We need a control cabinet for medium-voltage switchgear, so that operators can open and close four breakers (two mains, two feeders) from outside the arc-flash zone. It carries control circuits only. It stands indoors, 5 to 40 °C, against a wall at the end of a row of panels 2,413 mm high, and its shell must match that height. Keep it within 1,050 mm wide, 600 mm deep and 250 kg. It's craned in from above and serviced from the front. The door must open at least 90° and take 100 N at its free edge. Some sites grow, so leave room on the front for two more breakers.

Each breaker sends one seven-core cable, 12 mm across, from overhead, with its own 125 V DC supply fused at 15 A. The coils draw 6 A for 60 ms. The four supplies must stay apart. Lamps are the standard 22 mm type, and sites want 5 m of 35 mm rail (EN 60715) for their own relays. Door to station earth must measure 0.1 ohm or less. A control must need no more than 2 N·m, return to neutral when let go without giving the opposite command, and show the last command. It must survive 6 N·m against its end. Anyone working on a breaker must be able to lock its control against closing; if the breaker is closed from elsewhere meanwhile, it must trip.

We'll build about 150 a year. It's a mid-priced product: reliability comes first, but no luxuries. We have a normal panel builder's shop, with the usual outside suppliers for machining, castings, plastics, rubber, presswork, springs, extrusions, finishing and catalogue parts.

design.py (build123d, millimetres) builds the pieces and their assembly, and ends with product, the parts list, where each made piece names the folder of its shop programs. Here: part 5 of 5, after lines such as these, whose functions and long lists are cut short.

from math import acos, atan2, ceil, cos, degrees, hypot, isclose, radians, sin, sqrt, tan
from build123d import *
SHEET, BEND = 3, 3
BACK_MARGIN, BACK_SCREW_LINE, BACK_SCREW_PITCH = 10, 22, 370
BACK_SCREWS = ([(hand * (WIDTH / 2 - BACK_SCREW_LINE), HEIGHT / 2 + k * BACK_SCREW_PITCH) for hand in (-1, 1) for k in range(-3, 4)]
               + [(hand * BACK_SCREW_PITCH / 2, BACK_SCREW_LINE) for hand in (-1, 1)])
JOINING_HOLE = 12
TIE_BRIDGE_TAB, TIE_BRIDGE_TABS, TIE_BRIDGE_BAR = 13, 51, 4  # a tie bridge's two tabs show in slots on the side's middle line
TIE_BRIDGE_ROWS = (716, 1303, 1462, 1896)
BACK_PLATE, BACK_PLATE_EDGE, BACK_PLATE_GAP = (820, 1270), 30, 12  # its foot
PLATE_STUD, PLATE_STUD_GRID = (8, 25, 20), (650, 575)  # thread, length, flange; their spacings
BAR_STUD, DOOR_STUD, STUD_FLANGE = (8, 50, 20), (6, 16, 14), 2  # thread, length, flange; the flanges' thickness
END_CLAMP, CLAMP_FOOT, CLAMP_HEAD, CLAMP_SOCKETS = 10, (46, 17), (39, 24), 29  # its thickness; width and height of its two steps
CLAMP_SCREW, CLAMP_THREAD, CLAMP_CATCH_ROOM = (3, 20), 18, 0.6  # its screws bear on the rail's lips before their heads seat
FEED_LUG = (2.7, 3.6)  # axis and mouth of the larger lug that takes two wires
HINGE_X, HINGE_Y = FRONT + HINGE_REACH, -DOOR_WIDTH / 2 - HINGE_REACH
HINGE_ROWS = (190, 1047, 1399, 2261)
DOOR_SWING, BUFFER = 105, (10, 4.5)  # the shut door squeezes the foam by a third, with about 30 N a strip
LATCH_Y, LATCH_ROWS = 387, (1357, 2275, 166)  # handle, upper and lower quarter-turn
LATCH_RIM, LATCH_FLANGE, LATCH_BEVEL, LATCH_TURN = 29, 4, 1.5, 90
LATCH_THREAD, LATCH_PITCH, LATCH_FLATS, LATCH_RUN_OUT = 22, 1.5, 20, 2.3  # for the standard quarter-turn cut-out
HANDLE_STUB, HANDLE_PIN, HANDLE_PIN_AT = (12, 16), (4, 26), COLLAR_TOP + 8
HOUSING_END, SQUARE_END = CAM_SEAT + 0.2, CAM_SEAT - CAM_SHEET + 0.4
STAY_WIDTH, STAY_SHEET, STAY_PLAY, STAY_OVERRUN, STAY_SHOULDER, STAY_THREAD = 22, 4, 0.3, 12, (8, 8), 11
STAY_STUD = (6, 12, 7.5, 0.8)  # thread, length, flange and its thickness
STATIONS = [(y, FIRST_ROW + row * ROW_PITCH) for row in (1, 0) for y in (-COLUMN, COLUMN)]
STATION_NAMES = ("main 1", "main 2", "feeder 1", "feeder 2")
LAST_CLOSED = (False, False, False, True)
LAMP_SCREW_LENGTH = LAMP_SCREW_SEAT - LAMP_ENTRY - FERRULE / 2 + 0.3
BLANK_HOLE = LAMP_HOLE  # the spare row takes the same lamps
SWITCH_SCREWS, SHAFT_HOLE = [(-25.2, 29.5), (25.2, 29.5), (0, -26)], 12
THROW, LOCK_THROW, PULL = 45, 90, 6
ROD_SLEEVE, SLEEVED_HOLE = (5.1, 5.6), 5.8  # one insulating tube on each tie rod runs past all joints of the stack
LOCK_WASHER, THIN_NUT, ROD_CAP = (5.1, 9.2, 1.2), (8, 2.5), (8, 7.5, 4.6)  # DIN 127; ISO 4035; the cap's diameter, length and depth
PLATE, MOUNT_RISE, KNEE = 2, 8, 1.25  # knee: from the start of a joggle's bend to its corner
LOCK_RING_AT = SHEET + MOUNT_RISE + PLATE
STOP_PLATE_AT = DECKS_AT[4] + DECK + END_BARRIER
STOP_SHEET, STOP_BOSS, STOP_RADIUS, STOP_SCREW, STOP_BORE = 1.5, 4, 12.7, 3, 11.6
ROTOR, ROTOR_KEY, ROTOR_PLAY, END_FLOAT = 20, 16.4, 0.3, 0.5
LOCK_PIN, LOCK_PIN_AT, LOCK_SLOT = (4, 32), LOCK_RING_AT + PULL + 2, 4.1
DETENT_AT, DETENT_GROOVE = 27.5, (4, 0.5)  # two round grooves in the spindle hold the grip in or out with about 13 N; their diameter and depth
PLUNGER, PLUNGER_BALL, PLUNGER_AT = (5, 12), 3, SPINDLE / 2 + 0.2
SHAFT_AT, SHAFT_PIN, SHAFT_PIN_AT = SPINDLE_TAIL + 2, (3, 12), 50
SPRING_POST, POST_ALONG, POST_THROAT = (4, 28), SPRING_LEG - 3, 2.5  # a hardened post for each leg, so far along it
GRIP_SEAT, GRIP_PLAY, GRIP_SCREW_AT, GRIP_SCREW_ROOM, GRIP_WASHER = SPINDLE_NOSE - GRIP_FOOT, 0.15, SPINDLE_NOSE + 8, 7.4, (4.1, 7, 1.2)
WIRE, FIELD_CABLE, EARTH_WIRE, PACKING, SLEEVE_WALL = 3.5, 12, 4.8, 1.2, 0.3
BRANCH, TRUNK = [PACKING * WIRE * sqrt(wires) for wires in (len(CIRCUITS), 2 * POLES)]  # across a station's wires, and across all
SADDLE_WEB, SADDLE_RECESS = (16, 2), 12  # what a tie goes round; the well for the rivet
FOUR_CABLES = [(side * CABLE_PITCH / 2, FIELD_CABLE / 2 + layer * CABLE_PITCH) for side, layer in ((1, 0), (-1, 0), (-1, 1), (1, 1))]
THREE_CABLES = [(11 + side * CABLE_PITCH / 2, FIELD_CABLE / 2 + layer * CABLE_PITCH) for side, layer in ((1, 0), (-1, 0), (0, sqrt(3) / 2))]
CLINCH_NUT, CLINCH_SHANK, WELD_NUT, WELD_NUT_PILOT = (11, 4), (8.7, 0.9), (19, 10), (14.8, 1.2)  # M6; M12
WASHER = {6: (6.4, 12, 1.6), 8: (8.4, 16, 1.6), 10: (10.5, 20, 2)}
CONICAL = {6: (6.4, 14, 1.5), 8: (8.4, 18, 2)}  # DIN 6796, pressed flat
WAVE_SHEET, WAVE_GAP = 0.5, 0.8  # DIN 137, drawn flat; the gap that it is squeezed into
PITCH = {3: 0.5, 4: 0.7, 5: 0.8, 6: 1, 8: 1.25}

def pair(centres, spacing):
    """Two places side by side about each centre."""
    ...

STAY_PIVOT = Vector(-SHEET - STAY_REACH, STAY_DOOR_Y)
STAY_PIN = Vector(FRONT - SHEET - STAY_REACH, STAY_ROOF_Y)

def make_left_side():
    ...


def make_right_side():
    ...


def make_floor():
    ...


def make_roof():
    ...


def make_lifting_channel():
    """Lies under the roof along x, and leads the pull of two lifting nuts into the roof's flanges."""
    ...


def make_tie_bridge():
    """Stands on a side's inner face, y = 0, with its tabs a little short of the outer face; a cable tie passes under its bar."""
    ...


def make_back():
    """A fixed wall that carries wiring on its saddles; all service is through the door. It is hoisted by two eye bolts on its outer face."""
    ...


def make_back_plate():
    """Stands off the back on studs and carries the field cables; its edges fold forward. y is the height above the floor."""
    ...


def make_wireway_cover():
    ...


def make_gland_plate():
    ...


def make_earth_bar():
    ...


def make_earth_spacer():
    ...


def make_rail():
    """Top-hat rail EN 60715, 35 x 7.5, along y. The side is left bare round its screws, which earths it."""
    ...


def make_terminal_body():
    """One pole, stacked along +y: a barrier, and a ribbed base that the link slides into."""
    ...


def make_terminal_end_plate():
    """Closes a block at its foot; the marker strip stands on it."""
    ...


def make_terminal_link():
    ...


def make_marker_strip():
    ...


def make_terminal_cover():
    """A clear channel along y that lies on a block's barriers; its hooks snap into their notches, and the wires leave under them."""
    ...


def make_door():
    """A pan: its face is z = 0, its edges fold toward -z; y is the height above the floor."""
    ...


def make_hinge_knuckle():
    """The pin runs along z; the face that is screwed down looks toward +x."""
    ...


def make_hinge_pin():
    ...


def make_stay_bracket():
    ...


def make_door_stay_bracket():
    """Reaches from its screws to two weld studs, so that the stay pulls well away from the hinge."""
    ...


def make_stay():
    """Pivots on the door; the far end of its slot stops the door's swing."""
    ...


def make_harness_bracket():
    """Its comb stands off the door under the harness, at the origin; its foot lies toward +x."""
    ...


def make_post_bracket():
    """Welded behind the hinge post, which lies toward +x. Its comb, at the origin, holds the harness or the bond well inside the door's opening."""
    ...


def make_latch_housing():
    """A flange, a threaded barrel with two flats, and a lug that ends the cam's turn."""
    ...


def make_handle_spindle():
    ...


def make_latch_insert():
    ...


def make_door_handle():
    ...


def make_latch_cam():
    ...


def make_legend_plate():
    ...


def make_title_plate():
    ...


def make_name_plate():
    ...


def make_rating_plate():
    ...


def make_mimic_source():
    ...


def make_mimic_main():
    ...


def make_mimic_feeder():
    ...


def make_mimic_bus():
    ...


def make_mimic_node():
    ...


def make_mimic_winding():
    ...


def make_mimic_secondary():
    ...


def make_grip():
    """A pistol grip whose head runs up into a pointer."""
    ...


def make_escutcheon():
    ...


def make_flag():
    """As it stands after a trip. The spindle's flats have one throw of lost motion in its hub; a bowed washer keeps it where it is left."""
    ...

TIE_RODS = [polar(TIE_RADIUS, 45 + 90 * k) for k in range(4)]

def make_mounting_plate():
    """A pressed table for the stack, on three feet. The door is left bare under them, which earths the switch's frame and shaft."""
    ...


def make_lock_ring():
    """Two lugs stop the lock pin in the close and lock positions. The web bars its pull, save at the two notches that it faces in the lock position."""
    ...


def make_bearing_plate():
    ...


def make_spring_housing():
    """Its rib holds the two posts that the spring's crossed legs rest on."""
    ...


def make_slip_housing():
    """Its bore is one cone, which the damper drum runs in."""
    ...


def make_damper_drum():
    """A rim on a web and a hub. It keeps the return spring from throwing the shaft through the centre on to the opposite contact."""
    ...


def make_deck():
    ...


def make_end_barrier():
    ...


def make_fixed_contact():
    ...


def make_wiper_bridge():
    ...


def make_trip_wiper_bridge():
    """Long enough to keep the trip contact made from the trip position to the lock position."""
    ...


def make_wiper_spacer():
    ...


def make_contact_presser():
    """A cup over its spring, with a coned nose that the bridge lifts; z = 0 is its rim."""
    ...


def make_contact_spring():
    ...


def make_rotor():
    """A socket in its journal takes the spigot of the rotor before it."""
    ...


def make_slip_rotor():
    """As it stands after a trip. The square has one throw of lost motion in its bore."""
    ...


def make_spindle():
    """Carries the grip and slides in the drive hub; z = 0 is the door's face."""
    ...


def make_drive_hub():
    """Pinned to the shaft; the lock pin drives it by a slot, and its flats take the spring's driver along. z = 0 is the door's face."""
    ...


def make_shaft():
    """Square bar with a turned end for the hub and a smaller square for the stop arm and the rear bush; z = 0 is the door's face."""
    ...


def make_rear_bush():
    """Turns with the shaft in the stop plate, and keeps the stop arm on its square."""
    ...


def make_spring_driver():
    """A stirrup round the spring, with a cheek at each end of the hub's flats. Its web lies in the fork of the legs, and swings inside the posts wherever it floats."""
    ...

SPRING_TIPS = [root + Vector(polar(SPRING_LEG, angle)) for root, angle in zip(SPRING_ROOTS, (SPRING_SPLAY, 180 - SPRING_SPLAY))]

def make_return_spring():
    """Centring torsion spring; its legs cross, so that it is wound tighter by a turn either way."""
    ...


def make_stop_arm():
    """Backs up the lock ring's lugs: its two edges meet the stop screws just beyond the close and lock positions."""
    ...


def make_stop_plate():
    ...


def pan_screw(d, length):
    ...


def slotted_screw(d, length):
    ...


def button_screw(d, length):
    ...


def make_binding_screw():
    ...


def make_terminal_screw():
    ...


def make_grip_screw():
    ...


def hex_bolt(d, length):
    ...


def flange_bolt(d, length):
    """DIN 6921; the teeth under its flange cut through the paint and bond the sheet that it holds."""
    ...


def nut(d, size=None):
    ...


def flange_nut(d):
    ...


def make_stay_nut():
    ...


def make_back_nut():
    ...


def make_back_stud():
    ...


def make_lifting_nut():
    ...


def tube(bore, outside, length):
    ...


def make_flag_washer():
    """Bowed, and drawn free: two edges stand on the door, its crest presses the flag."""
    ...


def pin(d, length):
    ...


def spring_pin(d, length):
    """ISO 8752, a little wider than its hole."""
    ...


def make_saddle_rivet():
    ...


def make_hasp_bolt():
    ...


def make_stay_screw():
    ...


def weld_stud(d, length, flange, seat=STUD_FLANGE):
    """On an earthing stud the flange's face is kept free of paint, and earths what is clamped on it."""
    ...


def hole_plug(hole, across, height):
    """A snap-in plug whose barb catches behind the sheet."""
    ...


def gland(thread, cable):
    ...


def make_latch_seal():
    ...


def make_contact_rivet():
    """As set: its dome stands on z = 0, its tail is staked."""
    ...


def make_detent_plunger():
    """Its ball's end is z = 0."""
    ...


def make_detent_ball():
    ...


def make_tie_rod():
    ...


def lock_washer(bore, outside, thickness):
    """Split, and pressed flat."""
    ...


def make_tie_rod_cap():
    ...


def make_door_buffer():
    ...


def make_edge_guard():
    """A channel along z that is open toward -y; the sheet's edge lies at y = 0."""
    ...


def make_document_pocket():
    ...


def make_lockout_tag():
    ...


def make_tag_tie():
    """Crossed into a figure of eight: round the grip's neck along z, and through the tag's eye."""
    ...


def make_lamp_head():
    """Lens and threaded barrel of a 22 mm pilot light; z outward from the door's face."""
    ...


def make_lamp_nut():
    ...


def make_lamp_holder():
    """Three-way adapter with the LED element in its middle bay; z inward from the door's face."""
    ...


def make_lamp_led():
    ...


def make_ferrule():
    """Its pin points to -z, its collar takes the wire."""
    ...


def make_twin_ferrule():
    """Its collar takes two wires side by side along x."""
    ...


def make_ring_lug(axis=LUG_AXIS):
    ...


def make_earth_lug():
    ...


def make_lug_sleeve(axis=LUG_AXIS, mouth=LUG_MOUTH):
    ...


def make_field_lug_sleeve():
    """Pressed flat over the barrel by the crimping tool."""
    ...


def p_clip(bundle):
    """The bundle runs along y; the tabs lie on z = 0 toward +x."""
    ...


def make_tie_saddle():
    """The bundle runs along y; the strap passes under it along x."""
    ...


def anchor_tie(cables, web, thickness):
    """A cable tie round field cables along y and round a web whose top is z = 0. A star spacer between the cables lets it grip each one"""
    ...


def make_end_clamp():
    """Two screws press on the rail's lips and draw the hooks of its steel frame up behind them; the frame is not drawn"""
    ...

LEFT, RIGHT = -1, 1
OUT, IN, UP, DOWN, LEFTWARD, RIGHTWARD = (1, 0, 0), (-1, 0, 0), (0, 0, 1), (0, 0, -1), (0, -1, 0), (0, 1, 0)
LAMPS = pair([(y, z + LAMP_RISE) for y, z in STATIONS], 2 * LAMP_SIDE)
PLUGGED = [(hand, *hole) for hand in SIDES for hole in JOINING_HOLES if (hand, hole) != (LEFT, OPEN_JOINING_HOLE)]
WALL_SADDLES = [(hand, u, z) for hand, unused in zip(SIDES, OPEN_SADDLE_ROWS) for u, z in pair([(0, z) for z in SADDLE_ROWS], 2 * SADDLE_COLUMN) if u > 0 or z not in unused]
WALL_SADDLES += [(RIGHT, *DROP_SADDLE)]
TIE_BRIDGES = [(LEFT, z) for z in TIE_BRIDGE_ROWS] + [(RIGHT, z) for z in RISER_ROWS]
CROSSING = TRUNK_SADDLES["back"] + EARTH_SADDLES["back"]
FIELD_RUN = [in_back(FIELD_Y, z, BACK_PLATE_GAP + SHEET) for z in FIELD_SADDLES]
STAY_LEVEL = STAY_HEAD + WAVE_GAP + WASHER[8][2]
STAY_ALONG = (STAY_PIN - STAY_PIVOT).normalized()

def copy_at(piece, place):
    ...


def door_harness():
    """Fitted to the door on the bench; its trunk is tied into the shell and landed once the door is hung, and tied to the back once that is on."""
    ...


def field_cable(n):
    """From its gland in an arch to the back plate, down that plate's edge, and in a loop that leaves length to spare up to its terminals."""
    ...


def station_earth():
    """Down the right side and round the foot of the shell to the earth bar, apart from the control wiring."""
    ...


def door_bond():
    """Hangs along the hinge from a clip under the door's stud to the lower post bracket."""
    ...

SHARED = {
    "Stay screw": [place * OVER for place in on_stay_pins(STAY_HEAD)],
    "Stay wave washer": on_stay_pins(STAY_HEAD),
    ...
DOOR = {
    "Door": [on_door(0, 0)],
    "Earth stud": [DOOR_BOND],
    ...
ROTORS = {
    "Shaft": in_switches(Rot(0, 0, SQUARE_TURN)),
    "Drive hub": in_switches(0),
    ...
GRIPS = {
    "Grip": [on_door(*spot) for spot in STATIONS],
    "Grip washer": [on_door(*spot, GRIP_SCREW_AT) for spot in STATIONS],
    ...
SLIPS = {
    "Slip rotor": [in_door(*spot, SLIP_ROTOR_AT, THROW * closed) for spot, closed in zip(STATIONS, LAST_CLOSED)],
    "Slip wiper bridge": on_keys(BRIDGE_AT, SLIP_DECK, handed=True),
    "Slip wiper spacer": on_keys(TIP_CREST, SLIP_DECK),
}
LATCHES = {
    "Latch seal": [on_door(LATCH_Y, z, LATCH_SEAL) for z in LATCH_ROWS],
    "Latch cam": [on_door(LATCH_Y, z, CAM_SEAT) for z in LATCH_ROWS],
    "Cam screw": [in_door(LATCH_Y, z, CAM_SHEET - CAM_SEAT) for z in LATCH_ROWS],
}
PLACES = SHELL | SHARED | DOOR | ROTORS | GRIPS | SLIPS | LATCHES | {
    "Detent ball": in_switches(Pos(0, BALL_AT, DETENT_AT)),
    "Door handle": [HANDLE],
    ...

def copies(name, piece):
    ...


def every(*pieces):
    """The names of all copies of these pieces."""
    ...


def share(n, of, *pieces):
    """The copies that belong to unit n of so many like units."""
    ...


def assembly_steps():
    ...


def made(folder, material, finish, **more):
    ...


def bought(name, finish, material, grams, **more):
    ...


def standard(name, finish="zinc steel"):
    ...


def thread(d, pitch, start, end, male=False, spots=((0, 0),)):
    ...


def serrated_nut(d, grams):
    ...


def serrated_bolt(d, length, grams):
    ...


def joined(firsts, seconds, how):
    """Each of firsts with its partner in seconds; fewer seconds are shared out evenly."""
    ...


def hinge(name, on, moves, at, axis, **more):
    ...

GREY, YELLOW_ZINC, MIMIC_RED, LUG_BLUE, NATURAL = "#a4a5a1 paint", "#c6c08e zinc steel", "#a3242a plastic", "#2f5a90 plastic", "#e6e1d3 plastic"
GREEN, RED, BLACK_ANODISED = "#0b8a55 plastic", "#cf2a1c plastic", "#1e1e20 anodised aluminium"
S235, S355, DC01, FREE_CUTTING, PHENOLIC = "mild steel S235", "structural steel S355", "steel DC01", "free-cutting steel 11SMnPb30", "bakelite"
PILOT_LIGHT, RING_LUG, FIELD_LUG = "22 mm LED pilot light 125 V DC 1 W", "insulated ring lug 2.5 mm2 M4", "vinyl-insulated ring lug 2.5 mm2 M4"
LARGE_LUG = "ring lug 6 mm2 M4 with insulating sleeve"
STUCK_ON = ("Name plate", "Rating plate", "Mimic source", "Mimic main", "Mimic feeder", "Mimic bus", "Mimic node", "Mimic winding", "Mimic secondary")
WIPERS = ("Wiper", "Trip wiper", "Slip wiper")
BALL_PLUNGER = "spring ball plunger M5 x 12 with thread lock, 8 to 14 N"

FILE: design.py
LATCH_SPINDLES = {"handle": every("Handle spindle", "Door handle", "Handle pin"), "upper latch": ["Latch insert-1"], "lower latch": ["Latch insert-2"]}
SIDE_NAMES = {LEFT: "Left side-1", RIGHT: "Right side-1"}
BACK_NUTS = [(name, SIDE_NAMES[LEFT if y < 0 else RIGHT] if abs(y) > BACK_SCREW_PITCH else "Floor-1") for name, (y, _) in zip(every("Back nut"), BACK_SCREWS)]
FLAGS = every("Green flag", "Red flag")
SWITCHES = [(n + 1, name, (0, *spot)) for n, (name, spot) in enumerate(zip(STATION_NAMES, STATIONS))]

if __name__ == "__main__":
    assembly = Compound(children=[
        *copies("Floor", make_floor()),  # Floor
        *copies("Left side", make_left_side()),  # Left side
        *copies("Right side", make_right_side()),  # Right side
        *copies("Back", make_back()),  # Back
        *copies("Back screw", flange_bolt(6, 12)),  # Back screw
        *copies("Back nut", make_back_nut()),  # Back nut
        *copies("Back stud", make_back_stud()),  # Back stud
        *copies("Back stud nut", flange_nut(6)),  # Back stud nut
        *copies("Back lifting nut", make_lifting_nut()),  # Back lifting nut
        *copies("Back hole bolt", hex_bolt(12, 16)),  # Back hole bolt
        *copies("Back plate stud", weld_stud(*PLATE_STUD)),  # Back plate stud
        *copies("Back plate spacer", tube(*WASHER[8][:2], BACK_PLATE_GAP - STUD_FLANGE)),  # Back plate spacer
        *copies("Back plate", make_back_plate()),  # Back plate
        *copies("Back plate nut", flange_nut(8)),  # Back plate nut
        *copies("Roof", make_roof()),  # Roof
        *copies("Lifting channel", make_lifting_channel()),  # Lifting channel
        *copies("Lifting nut", make_lifting_nut()),  # Lifting nut
        *copies("Lifting hole bolt", hex_bolt(12, 20)),  # Lifting hole bolt
        *copies("Tie bridge", make_tie_bridge()),  # Tie bridge
        *copies("Post bracket", make_post_bracket()),  # Post bracket
        *copies("Wireway cover", make_wireway_cover()),  # Wireway cover
        *copies("Cover screw", button_screw(5, 12)),  # Cover screw
        *copies("Cover nut", flange_nut(5)),  # Cover nut
        *copies("Side plug", hole_plug(JOINING_HOLE, 19, 1.5)),  # Side plug
        *copies("Tie saddle", make_tie_saddle()),  # Tie saddle
        *copies("Saddle rivet", make_saddle_rivet()),  # Saddle rivet
        *copies("Door buffer", make_door_buffer()),  # Door buffer
        *copies("Edge guard", make_edge_guard()),  # Edge guard
        *copies("Gland plate", make_gland_plate()),  # Gland plate
        *copies("Gland plate screw", flange_bolt(5, 12)),  # Gland plate screw
        *copies("Gland plate nut", flange_nut(5)),  # Gland plate nut
        *copies("Cable gland", gland(20, FIELD_CABLE)),  # Cable gland
        *copies("Cable gland nut", nut(20, (26, 5))),  # Cable gland nut
        *copies("Earth gland", gland(12, EARTH_WIRE)),  # Earth gland
        *copies("Earth gland nut", nut(12, (17, 5))),  # Earth gland nut
        *copies("Earth bar stud", weld_stud(*BAR_STUD)),  # Earth bar stud
        *copies("Earth spacer", make_earth_spacer()),  # Earth spacer
        *copies("Earth bar washer", tube(*CONICAL[8])),  # Earth bar washer
        *copies("Earth bar nut", nut(8)),  # Earth bar nut
        *copies("Earth bar", make_earth_bar()),  # Earth bar
        *copies("Earth screw", hex_bolt(6, 12)),  # Earth screw
        *copies("Earth washer", tube(*CONICAL[6])),  # Earth washer
        *copies("Earth lug", make_earth_lug()),  # Earth lug
        *copies("Rail", make_rail()),  # Rail
        *copies("Rail screw", button_screw(5, 16)),  # Rail screw
        *copies("Short rail screw", button_screw(5, 10)),  # Short rail screw
        *copies("Rail nut", flange_nut(5)),  # Rail nut
        *copies("Terminal body", make_terminal_body()),  # Terminal body
        *copies("Terminal link", make_terminal_link()),  # Terminal link
        *copies("Terminal end plate", make_terminal_end_plate()),  # Terminal end plate
        *copies("Marker strip", make_marker_strip()),  # Marker strip
        *copies("Terminal cover", make_terminal_cover()),  # Terminal cover
        *copies("End clamp", make_end_clamp()),  # End clamp
        *copies("End clamp screw", pan_screw(*CLAMP_SCREW)),  # End clamp screw
        *copies("Terminal lug", make_ring_lug()),  # Terminal lug
        *copies("Terminal lug sleeve", make_lug_sleeve()),  # Terminal lug sleeve
        *copies("Field lug", make_ring_lug()),  # Field lug
        *copies("Field lug sleeve", make_field_lug_sleeve()),  # Field lug sleeve
        *copies("Terminal screw", make_terminal_screw()),  # Terminal screw
        *copies("Field cable tie", anchor_tie(FOUR_CABLES, *SADDLE_WEB)),  # Field cable tie
        *copies("Riser tie", anchor_tie(THREE_CABLES, SHEET, TIE_BRIDGE_BAR)),  # Riser tie
        *copies("Riser anchor tie", anchor_tie(FOUR_CABLES, SHEET, TIE_BRIDGE_BAR)),  # Riser anchor tie
        *copies("Post knuckle", make_hinge_knuckle()),  # Post knuckle
        *copies("Post knuckle screw", flange_bolt(5, 8)),  # Post knuckle screw
        *copies("Spare post screw", pan_screw(6, 12)),  # Spare post screw
        *copies("Spare post nut", flange_nut(6)),  # Spare post nut
        *copies("Stay bracket", make_stay_bracket()),  # Stay bracket
        *copies("Roof bracket screw", button_screw(6, 16)),  # Roof bracket screw
        *copies("Roof bracket nut", flange_nut(6)),  # Roof bracket nut
        *copies("Stay", make_stay()),  # Stay
        *copies("Stay screw", make_stay_screw()),  # Stay screw
        *copies("Stay wave washer", tube(*WASHER[8][:2], WAVE_SHEET)),  # Stay wave washer
        *copies("Stay lower washer", tube(*WASHER[8])),  # Stay lower washer
        *copies("Stay upper washer", tube(*WASHER[8])),  # Stay upper washer
        *copies("Stay nut", make_stay_nut()),  # Stay nut
        *copies("Door stay bracket", make_door_stay_bracket()),  # Door stay bracket
        *copies("Stay stud", weld_stud(*STAY_STUD)),  # Stay stud
        *copies("Stay stud nut", flange_nut(6)),  # Stay stud nut
        *copies("Door", make_door()),  # Door
        *copies("Earth stud", weld_stud(*DOOR_STUD)),  # Earth stud
        *copies("Earth nut", nut(6)),  # Earth nut
        *copies("Clip stud", weld_stud(*STAY_STUD)),  # Clip stud
        *copies("Branch clip", p_clip(BRANCH)),  # Branch clip
        *copies("Bond clip", p_clip(EARTH_WIRE)),  # Bond clip
        *copies("Clip nut", flange_nut(6)),  # Clip nut
        *copies("Door knuckle", make_hinge_knuckle()),  # Door knuckle
        *copies("Door knuckle screw", flange_bolt(5, 8)),  # Door knuckle screw
        *copies("Hinge washer", tube(*WASHER[6])),  # Hinge washer
        *copies("Hinge pin", make_hinge_pin()),  # Hinge pin
        *copies("Latch housing", make_latch_housing()),  # Latch housing
        *copies("Latch nut", nut(22, (27, 5))),  # Latch nut
        *copies("Door handle", make_door_handle()),  # Door handle
        *copies("Handle spindle", make_handle_spindle()),  # Handle spindle
        *copies("Handle pin", spring_pin(*HANDLE_PIN)),  # Handle pin
        *copies("Latch insert", make_latch_insert()),  # Latch insert
        *copies("Latch seal", make_latch_seal()),  # Latch seal
        *copies("Latch cam", make_latch_cam()),  # Latch cam
        *copies("Cam screw", flange_bolt(5, 10)),  # Cam screw
        *copies("Hasp hole bolt", make_hasp_bolt()),  # Hasp hole bolt
        *copies("Hasp hole washer", tube(*WASHER[10])),  # Hasp hole washer
        *copies("Hasp hole nut", flange_nut(6)),  # Hasp hole nut
        *copies("Harness bracket", make_harness_bracket()),  # Harness bracket
        *copies("Door bracket screw", pan_screw(6, 16)),  # Door bracket screw
        *copies("Door bracket nut", flange_nut(6)),  # Door bracket nut
        *copies("Document pocket", make_document_pocket()),  # Document pocket
        *copies("Name plate", make_name_plate()),  # Name plate
        *copies("Rating plate", make_rating_plate()),  # Rating plate
        *copies("Legend plate", make_legend_plate()),  # Legend plate
        *copies("Title plate", make_title_plate()),  # Title plate
        *copies("Legend screw", pan_screw(3, 10)),  # Legend screw
        *copies("Spare legend screw", pan_screw(3, 4)),  # Spare legend screw
        *copies("Mimic source", make_mimic_source()),  # Mimic source
        *copies("Mimic main", make_mimic_main()),  # Mimic main
        *copies("Mimic feeder", make_mimic_feeder()),  # Mimic feeder
        *copies("Mimic bus", make_mimic_bus()),  # Mimic bus
        *copies("Mimic node", make_mimic_node()),  # Mimic node
        *copies("Mimic winding", make_mimic_winding()),  # Mimic winding
        *copies("Mimic secondary", make_mimic_secondary()),  # Mimic secondary
        *copies("Blanking plug", hole_plug(BLANK_HOLE, 28, 2.5)),  # Blanking plug
        *copies("Blanking bolt", hex_bolt(10, 20)),  # Blanking bolt
        *copies("Blanking washer", tube(*WASHER[10])),  # Blanking washer
        *copies("Blanking nut", nut(10)),  # Blanking nut
        *copies("Spare hole screw", button_screw(4, 10)),  # Spare hole screw
        *copies("Spare hole nut", flange_nut(4)),  # Spare hole nut
        *copies("Green lens", make_lamp_head()),  # Green lens
        *copies("Red lens", make_lamp_head()),  # Red lens
        *copies("Lamp nut", make_lamp_nut()),  # Lamp nut
        *copies("Lamp holder", make_lamp_holder()),  # Lamp holder
        *copies("Green LED", make_lamp_led()),  # Green LED
        *copies("Red LED", make_lamp_led()),  # Red LED
        *copies("Lamp terminal", pan_screw(3, LAMP_SCREW_LENGTH)),  # Lamp terminal
        *copies("Ferrule", make_ferrule()),  # Ferrule
        *copies("Twin ferrule", make_twin_ferrule()),  # Twin ferrule
        *copies("Lockout tag", make_lockout_tag()),  # Lockout tag
        *copies("Tag tie", make_tag_tie()),  # Tag tie
        *copies("Escutcheon", make_escutcheon()),  # Escutcheon
        *copies("Escutcheon screw", slotted_screw(4, 12)),  # Escutcheon screw
        *copies("Green flag", make_flag()),  # Green flag
        *copies("Red flag", make_flag()),  # Red flag
        *copies("Flag washer", make_flag_washer()),  # Flag washer
        *copies("Grip", make_grip()),  # Grip
        *copies("Grip washer", lock_washer(*GRIP_WASHER)),  # Grip washer
        *copies("Grip screw", make_grip_screw()),  # Grip screw
        *copies("Spindle", make_spindle()),  # Spindle
        *copies("Lock pin", pin(*LOCK_PIN)),  # Lock pin
        *copies("Mounting plate", make_mounting_plate()),  # Mounting plate
        *copies("Tie rod", make_tie_rod()),  # Tie rod
        *copies("Tie rod jam nut", nut(5)),  # Tie rod jam nut
        *copies("Tie rod sleeve", tube(*ROD_SLEEVE, STOP_PLATE_AT - LOCK_RING_AT - END_FLOAT)),  # Tie rod sleeve
        *copies("Lock ring", make_lock_ring()),  # Lock ring
        *copies("Bearing plate", make_bearing_plate()),  # Bearing plate
        *copies("Spring housing", make_spring_housing()),  # Spring housing
        *copies("Spring post", pin(*SPRING_POST)),  # Spring post
        *copies("Return spring", make_return_spring()),  # Return spring
        *copies("Drive hub", make_drive_hub()),  # Drive hub
        *copies("Shaft", make_shaft()),  # Shaft
        *copies("Shaft pin", spring_pin(*SHAFT_PIN)),  # Shaft pin
        *copies("Spring driver", make_spring_driver()),  # Spring driver
        *copies("Detent plunger", make_detent_plunger()),  # Detent plunger
        *copies("Detent ball", make_detent_ball()),  # Detent ball
        *copies("Damper drum", make_damper_drum()),  # Damper drum
        *copies("Rotor", make_rotor()),  # Rotor
        *copies("Wiper bridge", make_wiper_bridge()),  # Wiper bridge
        *copies("Wiper spacer", make_wiper_spacer()),  # Wiper spacer
        *copies("Trip wiper bridge", make_trip_wiper_bridge()),  # Trip wiper bridge
        *copies("Trip wiper spacer", make_wiper_spacer()),  # Trip wiper spacer
        *copies("Slip rotor", make_slip_rotor()),  # Slip rotor
        *copies("Slip wiper bridge", make_wiper_bridge()),  # Slip wiper bridge
        *copies("Slip wiper spacer", make_wiper_spacer()),  # Slip wiper spacer
        *copies("Deck", make_deck()),  # Deck
        *copies("End barrier", make_end_barrier()),  # End barrier
        *copies("Slip housing", make_slip_housing()),  # Slip housing
        *copies("Fixed contact", make_fixed_contact()),  # Fixed contact
        *copies("Contact rivet", make_contact_rivet()),  # Contact rivet
        *copies("Contact spring", make_contact_spring()),  # Contact spring
        *copies("Contact presser", make_contact_presser()),  # Contact presser
        *copies("Contact screw", make_binding_screw()),  # Contact screw
        *copies("Contact nut", nut(4)),  # Contact nut
        *copies("Feed lug", make_ring_lug(FEED_LUG[0])),  # Feed lug
        *copies("Feed lug sleeve", make_lug_sleeve(*FEED_LUG)),  # Feed lug sleeve
        *copies("Switch lug", make_ring_lug()),  # Switch lug
        *copies("Switch lug sleeve", make_lug_sleeve()),  # Switch lug sleeve
        *copies("Stop arm", make_stop_arm()),  # Stop arm
        *copies("Rear bush", make_rear_bush()),  # Rear bush
        *copies("Stop plate", make_stop_plate()),  # Stop plate
        *copies("Stop screw", slotted_screw(STOP_SCREW, 5)),  # Stop screw
        *copies("Tie rod washer", lock_washer(*LOCK_WASHER)),  # Tie rod washer
        *copies("Tie rod nut", nut(5, THIN_NUT)),  # Tie rod nut
        *copies("Tie rod cap", make_tie_rod_cap()),  # Tie rod cap
    ])

    product = {
        "name": "Remote breaker control cabinet",
        "yearly": 150,
        "pieces": {
            "Floor": made("floor", S235, GREY),
            "Left side": made("left_side", S235, GREY),
            "Right side": made("right_side", S235, GREY),
            "Back": made("back", S235, GREY),
            "Back screw": serrated_bolt(6, 12, 7),
            "Back nut": standard("CLINCH M6", GREY),
            "Back stud": standard("STUD M6x16"),
            "Back stud nut": serrated_nut(6, 3.3),
            "Back hole bolt": standard("ISO4017 M12x16"),
            "Back plate stud": bought("flanged earthing weld stud M8x25", "copper", S235, 13, threads=thread(8, 1.25, STUD_FLANGE, PLATE_STUD[1], male=True)),
            "Back plate spacer": bought("spacer sleeve 8.4 x 16 x 10", "zinc steel", "steel", 11),
            "Back plate": made("back_plate", S235, "#e9e9e4 paint"),
            "Back plate nut": serrated_nut(8, 7),
            "Roof": made("roof", S235, GREY),
            "Lifting channel": made("lifting_channel", S235, GREY),
            **dict.fromkeys(("Lifting nut", "Back lifting nut"), bought("weld nut DIN 929 M12", GREY, S235, 14, threads=thread(12, 1.75, -WELD_NUT_PILOT[1], WELD_NUT[1]))),
            "Lifting hole bolt": standard("ISO4017 M12x20"),
            "Tie bridge": made("tie_bridge", S235, GREY),
            "Post bracket": made("post_bracket", S235, GREY),
            "Wireway cover": made("wireway_cover", S235, GREY),
            "Cover screw": standard("ISO7380 M5x12", GREY),
            "Cover nut": serrated_nut(5, 1.8),
            "Side plug": bought("snap-in hole plug 12", "#8f9a98 plastic", "PA6", 0.8),
            "Tie saddle": bought("cable tie saddle 22 x 16", NATURAL, "PA6", 2),
            "Saddle rivet": standard("RIVET 6x5", GREY),
            "Door buffer": bought("self-adhesive soft polyurethane foam strip 10 x 4.5, 4 kPa at 40 % (ISO 3386)", "black rubber", "foam", 14),
            "Edge guard": bought("self-adhesive edge guard for 3 mm sheet, 500 long", "#a4a5a1 plastic", "PVC", 11),
            "Gland plate": made("gland_plate", S235, GREY),
            "Gland plate screw": serrated_bolt(5, 12, 4),
            "Gland plate nut": serrated_nut(5, 1.8),
            "Cable gland": bought("cable gland M20 x 1.5", "black plastic", "PA6", 10, threads=thread(20, 1.5, 0, -10, male=True)),
            "Cable gland nut": bought("gland locknut M20 x 1.5", "black plastic", "PA6", 2, threads=thread(20, 1.5, 0, 5)),
            "Earth gland": bought("cable gland M12 x 1.5", "black plastic", "PA6", 5, threads=thread(12, 1.5, 0, -10, male=True)),
            "Earth gland nut": bought("gland locknut M12 x 1.5", "black plastic", "PA6", 1, threads=thread(12, 1.5, 0, 5)),
            "Earth bar stud": bought("flanged earthing weld stud M8x50", "copper", S235, 21, threads=thread(8, 1.25, STUD_FLANGE, BAR_STUD[1], male=True)),
            "Earth spacer": made("earth_spacer", "brass C360", "tin"),
            "Earth bar washer": bought("conical spring washer DIN 6796 M8", "zinc steel", "spring steel", 3.1),
            "Earth bar nut": standard("ISO4032 M8"),
            "Earth bar": made("earth_bar", "copper ETP", "tin"),
            "Earth screw": standard("ISO4017 M6x12"),
            "Earth washer": bought("conical spring washer DIN 6796 M6", "zinc steel", "spring steel", 1.4),
            "Earth lug": bought("ring lug 6 mm2 M6", "tin", "copper", 4),
            "Rail": bought("slotted top-hat rail EN 60715 35 x 7.5, cut to 1035", "zinc steel", DC01, 335),
            "Rail screw": standard("ISO7380 M5x16"),
            "Short rail screw": standard("ISO7380 M5x10"),
            "Rail nut": serrated_nut(5, 1.8),
            "Terminal body": made("terminal_body", "PA6 V0", "black plastic"),
            "Terminal link": made("terminal_link", "brass C260", "nickel"),
            "Terminal end plate": made("terminal_end_plate", "PA6 V0", "black plastic"),
            "Marker strip": made("marker_strip", "PC V0", "white plastic", flexible=True),
            "Terminal cover": made("terminal_cover", "PC V0", "#e4eaea plastic"),
            "End clamp": bought("screw-down end stop with steel frame for 35 mm rail", "#c9c6bc plastic", "PA6", 12,
                                threads=thread(3, PITCH[3], 0, CLAMP_THREAD, spots=pair([(0, END_CLAMP / 2)], CLAMP_SOCKETS))),
            "End clamp screw": standard("ISO7045 M3x20"),
            "Terminal lug": bought(RING_LUG, "tin", "copper", 0.9),
            "Terminal lug sleeve": bought(RING_LUG, LUG_BLUE, "PA6", 0.2),
            "Field lug": bought(FIELD_LUG, "tin", "copper", 0.9),
            "Field lug sleeve": bought(FIELD_LUG, "#2d68c0 plastic", "PVC", 0.3),
            "Terminal screw": bought("slotted binding screw M4x6 with captive cup washer, nickel-plated", "nickel", "brass", 1.9, threads=thread(4, 0.7, 0, -6, male=True)),
            **dict.fromkeys(("Field cable tie", "Riser tie", "Riser anchor tie"), bought("cable tie 4.8 x 200 with star spacer", "black plastic", "PA6", 1.6, flexible=True)),
            "Post knuckle": made("hinge_knuckle", FREE_CUTTING, "blackened steel"),
            "Post knuckle screw": serrated_bolt(5, 8, 3.5),
            "Spare post screw": standard("ISO7045 M6x12"),
            "Spare post nut": serrated_nut(6, 3.3),
            "Stay bracket": made("stay_bracket", S235, "zinc steel"),
            "Roof bracket screw": standard("ISO7380 M6x16"),
            "Roof bracket nut": serrated_nut(6, 3.3),
            "Stay": made("stay", S235, "zinc steel"),
            "Stay screw": bought("shoulder screw 8 x 8 M6", "zinc steel", "steel", 10, threads=thread(6, 1, -STAY_SHOULDER[1], -STAY_SHOULDER[1] - STAY_THREAD, male=True)),
            "Stay wave washer": standard("DIN137 M8", "spring steel"),
            **dict.fromkeys(("Stay lower washer", "Stay upper washer"), standard("NYLON M8", NATURAL)),
            "Stay nut": standard("ISO7040 M6"),
            "Door stay bracket": made("door_stay_bracket", S235, "zinc steel"),
            **dict.fromkeys(("Stay stud", "Clip stud"), bought("weld stud ISO 13918 PT M6x12", "copper", S235, 2.4, threads=thread(6, 1, STAY_STUD[3], STAY_STUD[1], male=True))),
            **dict.fromkeys(("Stay stud nut", "Clip nut"), serrated_nut(6, 3.3)),
            "Door": made("door", S235, GREY),
            "Earth stud": bought("flanged earthing weld stud M6x16", "copper", S235, 5, threads=thread(6, 1, STUD_FLANGE, DOOR_STUD[1], male=True)),
            "Earth nut": standard("ISO4032 M6"),
            "Branch clip": bought("cushioned P-clip DIN 3016 10 x 12", "black rubber", "steel", 6),
            "Bond clip": bought("cushioned P-clip DIN 3016 5 x 12", "black rubber", "steel", 4),
            "Door knuckle": made("hinge_knuckle", FREE_CUTTING, "blackened steel"),
            "Door knuckle screw": serrated_bolt(5, 8, 3.5),
            "Hinge washer": standard("ISO7089 M6", "stainless steel"),
            "Hinge pin": made("hinge_pin", FREE_CUTTING, "blackened steel"),

            "Latch housing": made("latch_housing", "aluminium 6061-T6", BLACK_ANODISED, threads=thread(LATCH_THREAD, LATCH_PITCH, -LATCH_RUN_OUT, HOUSING_END, male=True)),
            "Latch nut": bought("locknut M22 x 1.5", "zinc steel", "steel", 10, threads=thread(22, 1.5, 0, 5)),
            "Door handle": made("door_handle", "aluminium A356", "black paint"),
            "Handle spindle": made("handle_spindle", FREE_CUTTING, "blackened steel"),
            "Handle pin": bought("spring pin ISO 8752 4x26", "blackened steel", "spring steel", 1.6),
            "Latch insert": made("latch_insert", FREE_CUTTING, "blackened steel"),
            "Latch seal": {"bought": "ORING 12x2"},
            "Latch cam": made("latch_cam", S355, "zinc steel"),
            "Cam screw": serrated_bolt(5, 10, 4),
            "Hasp hole bolt": bought("cup head square neck bolt DIN 603 M6x16", "#5a4130 paint", "steel", 6, threads=thread(6, 1, -4, -16, male=True)),
            "Hasp hole washer": standard("ISO7089 M10"),
            "Hasp hole nut": serrated_nut(6, 3.3),
            "Harness bracket": made("harness_bracket", DC01, "zinc steel"),
            "Door bracket screw": standard("ISO7045 M6x16"),
            "Door bracket nut": serrated_nut(6, 3.3),
            "Document pocket": bought("self-adhesive document pocket A4", "white plastic", "PS", 230),
            "Name plate": made("name_plate", "aluminium 5052-H32", "#d4d5d6 aluminium"),
            "Rating plate": made("rating_plate", "aluminium 5052-H32", BLACK_ANODISED),
            "Legend plate": made("legend_plate", "acrylic", "white plastic"),
            "Title plate": made("title_plate", "acrylic", "white plastic"),
            "Legend screw": standard("ISO7045 M3x10", "stainless steel"),
            "Spare legend screw": standard("ISO7045 M3x4", "stainless steel"),
            **{piece: made(piece.lower().replace(" ", "_"), "acrylic", MIMIC_RED) for piece in STUCK_ON if piece.startswith("Mimic")},
            "Blanking plug": bought("snap-in hole plug 22.5", "#a4a5a1 plastic", "PA6", 2),
            "Blanking bolt": standard("ISO4017 M10x20"),
            "Blanking washer": standard("ISO7089 M10"),
            "Blanking nut": standard("ISO4032 M10"),
            "Spare hole screw": standard("ISO7380 M4x10", GREY),
            "Spare hole nut": serrated_nut(4, 1.2),
            "Green lens": bought(PILOT_LIGHT, GREEN, "PC", 9, threads=thread(22, 1, -1, -12, male=True)),
            "Red lens": bought(PILOT_LIGHT, RED, "PC", 9, threads=thread(22, 1, -1, -12, male=True)),
            "Lamp nut": bought("ring nut M22 x 1", "black plastic", "PA6", 1.5, threads=thread(22, 1, 0, 6)),
            "Lamp holder": bought(PILOT_LIGHT, "black plastic", "PA6 V0", 12),
            "Green LED": bought(PILOT_LIGHT, "#19c795 plastic", "PC", 1),
            "Red LED": bought(PILOT_LIGHT, "#f04318 plastic", "PC", 1),
            "Lamp terminal": bought(PILOT_LIGHT, "zinc steel", "steel", 0.5),
            "Ferrule": bought("insulated pin terminal 2.5 mm2", LUG_BLUE, "copper", 0.7),
            "Twin ferrule": bought("insulated twin pin terminal 2 x 2.5 mm2", LUG_BLUE, "copper", 0.9),
            "Lockout tag": bought("lock-out tag 130 x 85", "white plastic", "PVC", 7, flexible=True),
            "Tag tie": bought("cable tie 2.5 x 160", "black plastic", "PA6", 0.4),
            "Escutcheon": made("escutcheon", PHENOLIC, "black plastic"),
            "Escutcheon screw": bought("slotted pan head screw ISO 1580 M4x12", "blackened steel", "steel", 1.7, threads=thread(4, 0.7, 0, -12, male=True)),
            "Green flag": made("flag", "acetal (POM)", GREEN),
            "Red flag": made("flag", "acetal (POM)", RED),
            "Flag washer": bought("curved spring washer 8.4 x 19 x 0.2", "spring steel", "spring steel", 0.4, flexible=True),
            "Grip": made("grip", PHENOLIC, "black plastic"),
            "Grip washer": bought("lock washer DIN 7980 M4", "blackened steel", "spring steel", 0.2),
            "Grip screw": standard("ISO4762 M4x16", "blackened steel"),
            "Spindle": made("spindle", FREE_CUTTING, "zinc steel"),
            "Lock pin": bought("hardened dowel pin ISO 8734 4x32", "steel", "bearing steel 100Cr6", 3.1),
            "Mounting plate": made("mounting_plate", DC01, YELLOW_ZINC,
                                   threads=thread(5, PITCH[5], MOUNT_RISE + PLATE, MOUNT_RISE, spots=TIE_RODS) + thread(4, PITCH[4], 0, PLATE, spots=SWITCH_SCREWS)),
            "Tie rod": standard("ROD M5x180"),
            "Tie rod jam nut": standard("ISO4032 M5"),
            "Tie rod sleeve": bought("polyester insulating tube 5.1 x 5.6 x 162.5", NATURAL, "PET", 1),
            "Lock ring": made("lock_ring", PHENOLIC, "black plastic"),
            "Bearing plate": made("bearing_plate", DC01, YELLOW_ZINC),
            "Spring housing": made("spring_housing", PHENOLIC, "black plastic"),
            "Spring post": bought("hardened dowel pin ISO 8734 4x28", "steel", "bearing steel 100Cr6", 2.7),
            "Return spring": made("return_spring", "spring steel", "spring steel"),
            "Drive hub": made("drive_hub", "brass C360", "brass"),
            "Shaft": made("shaft", FREE_CUTTING, YELLOW_ZINC),
            "Shaft pin": bought("spring pin ISO 8752 3x12", "blackened steel", "spring steel", 0.4),
            "Spring driver": made("spring_driver", S235, "zinc steel"),
            "Detent plunger": bought(BALL_PLUNGER, "blackened steel", "steel", 1, threads=thread(5, PITCH[5], 0, PLUNGER[1], male=True)),
            "Detent ball": bought(BALL_PLUNGER, "steel", "bearing steel 100Cr6", 0.1),
            "Damper drum": made("damper_drum", PHENOLIC, "black plastic"),
            "Rotor": made("rotor", PHENOLIC, "black plastic"),
            **dict.fromkeys(("Wiper bridge", "Slip wiper bridge"), made("wiper_bridge", "copper ETP", "silver")),
            "Trip wiper bridge": made("trip_wiper_bridge", "copper ETP", "silver"),
            **{f"{kind} spacer": made("wiper_spacer", "phenolic laminate", "#6b4a2f plastic") for kind in WIPERS},
            "Slip rotor": made("slip_rotor", PHENOLIC, "black plastic"),
            "Deck": made("deck", PHENOLIC, "black plastic"),
            "End barrier": made("end_barrier", PHENOLIC, "black plastic"),
            "Slip housing": made("slip_housing", PHENOLIC, "black plastic"),
            "Fixed contact": made("fixed_contact", "brass C260", "silver"),
            "Contact rivet": bought("solid contact rivet AgNi10 1.6 x 2, head 3.5", "silver", "silver contact AgNi", 0.11),
            "Contact spring": made("contact_spring", "spring steel", "spring steel"),
            "Contact presser": made("contact_presser", "melamine", NATURAL),
            "Contact screw": bought("slotted binding screw M4x6", "brass", "brass", 1.3, threads=thread(4, 0.7, 0, -6, male=True)),
            "Contact nut": standard("ISO4032 M4", "brass"),
            "Feed lug": bought(LARGE_LUG, "tin", "copper", 1.4),
            "Feed lug sleeve": bought(LARGE_LUG, LUG_BLUE, "PVC", 0.3),
            "Switch lug": bought(RING_LUG, "tin", "copper", 0.9),
            "Switch lug sleeve": bought(RING_LUG, LUG_BLUE, "PA6", 0.2),
            "Stop arm": made("stop_arm", S235, "zinc steel"),
            "Rear bush": made("rear_bush", "brass C360", "brass"),
            "Stop plate": made("stop_plate", DC01, YELLOW_ZINC),
            "Stop screw": bought("slotted pan head screw ISO 1580 M3x5", YELLOW_ZINC, "steel", 0.5, threads=thread(3, 0.5, 0, -5, male=True)),
            "Tie rod washer": bought("lock washer DIN 127 M5", "zinc steel", "spring steel", 0.4),
            "Tie rod nut": standard("ISO4035 M5"),
            "Tie rod cap": bought("vinyl thread cap 5", "black plastic", "PVC", 0.4),
        },
        "bodies": {
            "cabinet": ["Floor-1"],
            "door": every(*DOOR) + [f"{piece}-1" for piece in SHARED],
            "stay": ["Stay-1"],
            **{name: spindle + share(n, 3, *LATCHES) for n, (name, spindle) in enumerate(LATCH_SPINDLES.items())},
            **{f"{name} {body}": share(n - 1, 4, *pieces) for body, pieces in (("shaft", ROTORS), ("grip", GRIPS), ("slip", SLIPS)) for n, name, _ in SWITCHES},
            **{f"{name} flag": [flag] for name, flag in zip(STATION_NAMES, FLAGS)},
            **{f"{name} detent": [f"Detent ball-{n}"] for n, name, _ in SWITCHES},
            "tag": ["Tag tie-1", "Lockout tag-1"],
        },
        "joins": [
            # MIG fillets inside the shell; the lifting nuts are projection-welded and the studs stud-welded. The nuts and studs for the back are clinched in before coating.
            # Each tie saddle is riveted on after coating; the rivet's tail is upset in the saddle's well.
            *[[tray_, wall, "weld"] for tray_ in ("Floor-1", "Roof-1") for wall in SIDE_NAMES.values()],
            *joined(every("Lifting channel"), ["Roof-1"], "weld"),
            *joined(every("Lifting nut"), 2 * every("Lifting channel"), "weld"),
            *joined(every("Tie bridge"), [SIDE_NAMES[hand] for hand, _ in TIE_BRIDGES], "weld"),
            *joined(every("Earth bar stud", "Post bracket"), ["Left side-1"], "weld"),
            *joined(every("Back plate stud", "Back lifting nut"), ["Back-1"], "weld"),
            *joined(every("Earth stud", "Stay stud", "Clip stud"), ["Door-1"], "weld"),
            *[[*pair_, "press"] for pair_ in BACK_NUTS],
            *joined(every("Back stud"), ["Roof-1"], "press"),
            *joined(every("Saddle rivet"), [SIDE_NAMES[spot[0]] for spot in WALL_SADDLES] + ["Back-1"] * len(CROSSING) + ["Back plate-1"] * len(FIELD_RUN), "stake"),
            *joined(every("Saddle rivet"), every("Tie saddle"), "stake"),
            *joined(every("Side plug"), [SIDE_NAMES[spot[0]] for spot in PLUGGED], "snap"),
            *joined(every("Blanking plug"), ["Door-1"], "snap"),
            *joined(every("Door buffer"), list(SIDE_NAMES.values()), "glue"),
            *joined(every("Edge guard"), ["Left side-1"], "glue"),
            *joined(every(*STUCK_ON, "Document pocket"), ["Door-1"], "glue"),
            *joined(every("Terminal body", "Terminal end plate", "End clamp"), ["Rail-7"], "snap"),
            *joined(every("Marker strip"), every("Terminal end plate"), "rests"),
            *joined(every("Terminal body"), every("Terminal cover"), "snap"),
            *joined(every("Terminal end plate"), every("Terminal cover"), "snap"),
            *joined(every("Hinge pin"), every("Door knuckle")[1::2], "press"),
            *joined(every("Handle spindle", "Door handle"), ["Handle pin-1"], "press"),
            *joined(every("Field cable tie"), [copy_at("Tie saddle", saddle) for saddle in FIELD_RUN], "tie"),
            *joined(["Riser anchor tie-1", "Riser tie-1", "Riser anchor tie-2"], every("Tie bridge")[len(TIE_BRIDGE_ROWS):], "tie"),
            ["Tag tie-1", "Lockout tag-1", "tie"],
            *joined(every("Tie rod cap"), every("Tie rod"), "press"),
            *joined(every("Lock pin"), every("Spindle"), "press"),
            *joined(every("Shaft pin"), every("Shaft"), "press"),
            *joined(every("Shaft pin"), every("Drive hub"), "press"),
            *joined(every("Contact rivet"), every("Fixed contact"), "stake"),
        ],
        "joints": [
            # The door's axis is upright, so its weight doesn't swing it; the stay's wave washers brake it
            hinge("door", "cabinet", "door", (HINGE_X, HINGE_Y, HINGE_ROWS[1]), DOWN, range=[0, DOOR_SWING], after=dict.fromkeys(LATCH_SPINDLES, LATCH_TURN)),
            hinge("stay", "door", "stay", (STAY_PIVOT.X, STAY_PIVOT.Y, STAY_LEVEL), UP),
            *[hinge(name, "door", name, (0, LATCH_Y, LATCH_ROWS[n]), IN, range=[0, LATCH_TURN], holds_by=[f"Latch seal-{n + 1}", f"Latch housing-{n + 1}"]) for n, name in enumerate(LATCH_SPINDLES)],
            *[hinge(name, "door", f"{name} shaft", at, IN, range=[-LOCK_THROW, THROW]) for _, name, at in SWITCHES],
            # A pulled grip is locked by the lock ring's notches, and turns again only when it is pushed back in
            *[{"name": f"{name} pull", "type": "slide", "on": f"{name} shaft", "moves": f"{name} grip", "at": at, "axis": OUT, "range": [0, PULL], "after": {name: -LOCK_THROW}} for _, name, at in SWITCHES],
            *[hinge(f"{name} {body}", "door", f"{name} {body}", at, IN, range=[THROW - LOCK_THROW - THROW * LAST_CLOSED[n - 1], THROW - THROW * LAST_CLOSED[n - 1]])
              for n, name, at in SWITCHES for body in ("flag", "slip")],
            *[{"name": f"{name} detent", "type": "slide", "on": f"{name} shaft", "moves": f"{name} detent", "at": ball.position, "axis": UP, "range": [0, DETENT_GROOVE[1]]}
              for name, ball in zip(STATION_NAMES, PLACES["Detent ball"])],
            hinge("tag", "feeder 1 grip", "tag", SWITCHES[2][2], IN, slack=True),
        ],
        "stops": [
            {"joint": "door", "at": 0, "between": ["Door-1", "Door buffer-2"]},
            {"joint": "door", "at": DOOR_SWING, "between": ["Stay-1", "Stay screw-2"]},
            *[{"joint": name, "at": end, "between": [f"Latch cam-{n + 1}", f"Latch housing-{n + 1}"]} for n, name in enumerate(LATCH_SPINDLES) for end in (0, LATCH_TURN)],
            *[{"joint": name, "at": end, "between": [f"Lock pin-{n}", f"Lock ring-{n}"]} for n, name, _ in SWITCHES for end in (-LOCK_THROW, THROW)],
            *[{"joint": f"{name} pull", "at": end, "between": [f"Lock pin-{n}", f"{piece}-{n}"]} for n, name, _ in SWITCHES for end, piece in ((0, "Drive hub"), (PULL, "Mounting plate"))],
        ],
        "loops": [{"between": ["stay", "cabinet"], "type": "slot", "at": (STAY_PIN.X, STAY_PIN.Y, STAY_LEVEL), "axis": UP, "along": STAY_ALONG}],
        # Flag and slip contact remember the last order: they stay behind by one throw when the grip springs back
        "followers": [
            *[{"joint": f"{name} flag", "between": [FLAGS[n - 1], f"Spindle-{n}"], "pushed": True} for n, name, _ in SWITCHES],
            *[{"joint": f"{name} slip", "between": [f"Slip rotor-{n}", f"Shaft-{n}"], "pushed": True} for n, name, _ in SWITCHES],
            *[{"joint": f"{name} detent", "between": [f"Detent ball-{n}", f"Spindle-{n}"], "toward": -1} for n, name, _ in SWITCHES],
        ],
        "springs": [{"copy": f"Return spring-{n}", "window": True, "from": ["door", (place * Pos(*SPRING_TIPS[0])).position], "to": [f"{name} shaft", (place * Pos(*SPRING_TIPS[1])).position]}
                    for (n, name, _), place in zip(SWITCHES, PLACES["Return spring"])],
        # Each breaker has its own supply: 125 V DC from the station battery, fused at 15 A in the switchgear, on one field cable (W1 to W4) of six cores and a spare.
        # Every core ends on a terminal (X1 to X24, from the top) and goes on as a grey wire to its switch (S), green lamp (G) or red lamp (R).
        # Red: plus to switch terminal 12, with a jumper to 37. Blue: terminal 13 to the closing relay. Orange: terminal 38 to the trip coil (6 A; the breaker's auxiliary contact cuts it after 60 ms).
        # The trip contact stays made from trip to lock, so a breaker that is locked out here trips free if it is closed from elsewhere.
        # Brown and yellow: the breaker's auxiliary contacts to the green and the red lamp (8 mA each). Black: the red lamp to minus, with a jumper from the green one.
        # Green-yellow: station earth to the earth bar, and from there to the door.
        "harnesses": [door_harness(), door_bond(), station_earth(), *map(field_cable, range(len(STATIONS)))],
        # Lugs, ferrules and markers are crimped or threaded on their wires before they are screwed down
        # Lock pin, notches, hub slot, detent grooves, journals and spring are greased with PTFE grease, the contacts with contact grease; no grease in a switch holds silicone
        # The return springs are wound up as they go in; terminal blocks and end stops are hooked on the rail and swung home
        # The shell is bolted to the shop floor by its anchor holes before the door is hung. The slings go on before those bolts come out, and stay on until the site's anchor bolts are tight
        "order": assembly_steps(),
        "show": [
            {"move": {"main 1": THROW, "main 2": THROW, "feeder 1": -THROW, "tag": THROW, "feeder 2": -LOCK_THROW}, "seconds": 1.2},
            {"move": {"main 1": 0, "main 2": 0, "feeder 1": 0, "tag": 0, "feeder 2 pull": PULL}, "seconds": 0.8},
            {"move": dict.fromkeys(LATCH_SPINDLES, LATCH_TURN), "seconds": 1},
            {"move": {"door": DOOR_SWING}, "seconds": 3},
        ],
        "stands": False,  # tall and shallow, it would tip with its door open: it must be anchored by the four holes in its floor
        "mounted": ["Floor-1"],
        "spec": {
            "size": [523, 921, 2440],
            "grams": 222000,
            "swap": {"pull": UP, "grip": "Lifting nut-1", "release": "four anchor bolts", "live": False, "tools": True},
            "volts": 125, "amps": 20, "hz": 0, "ka": 5, "watts": 8, "watts_lost": 8, "cooling": "AN", "ip": 20,
            "mates": [["Rail-8", "DIN rail"], ["Terminal body-6", "DIN foot"], ["Green lens-1", "22 mm device"], ["Door-1", "22 mm hole", (0, *LAMPS[0]), OUT],
                      ["Gland plate-1", "gland hole M20", PLACES["Cable gland"][0].position, UP], ["Earth bar-1", "bar end 25"], ["Earth stud-1", "stud M6"], ["Earth lug-3", "lug M6"]],
        },
    }
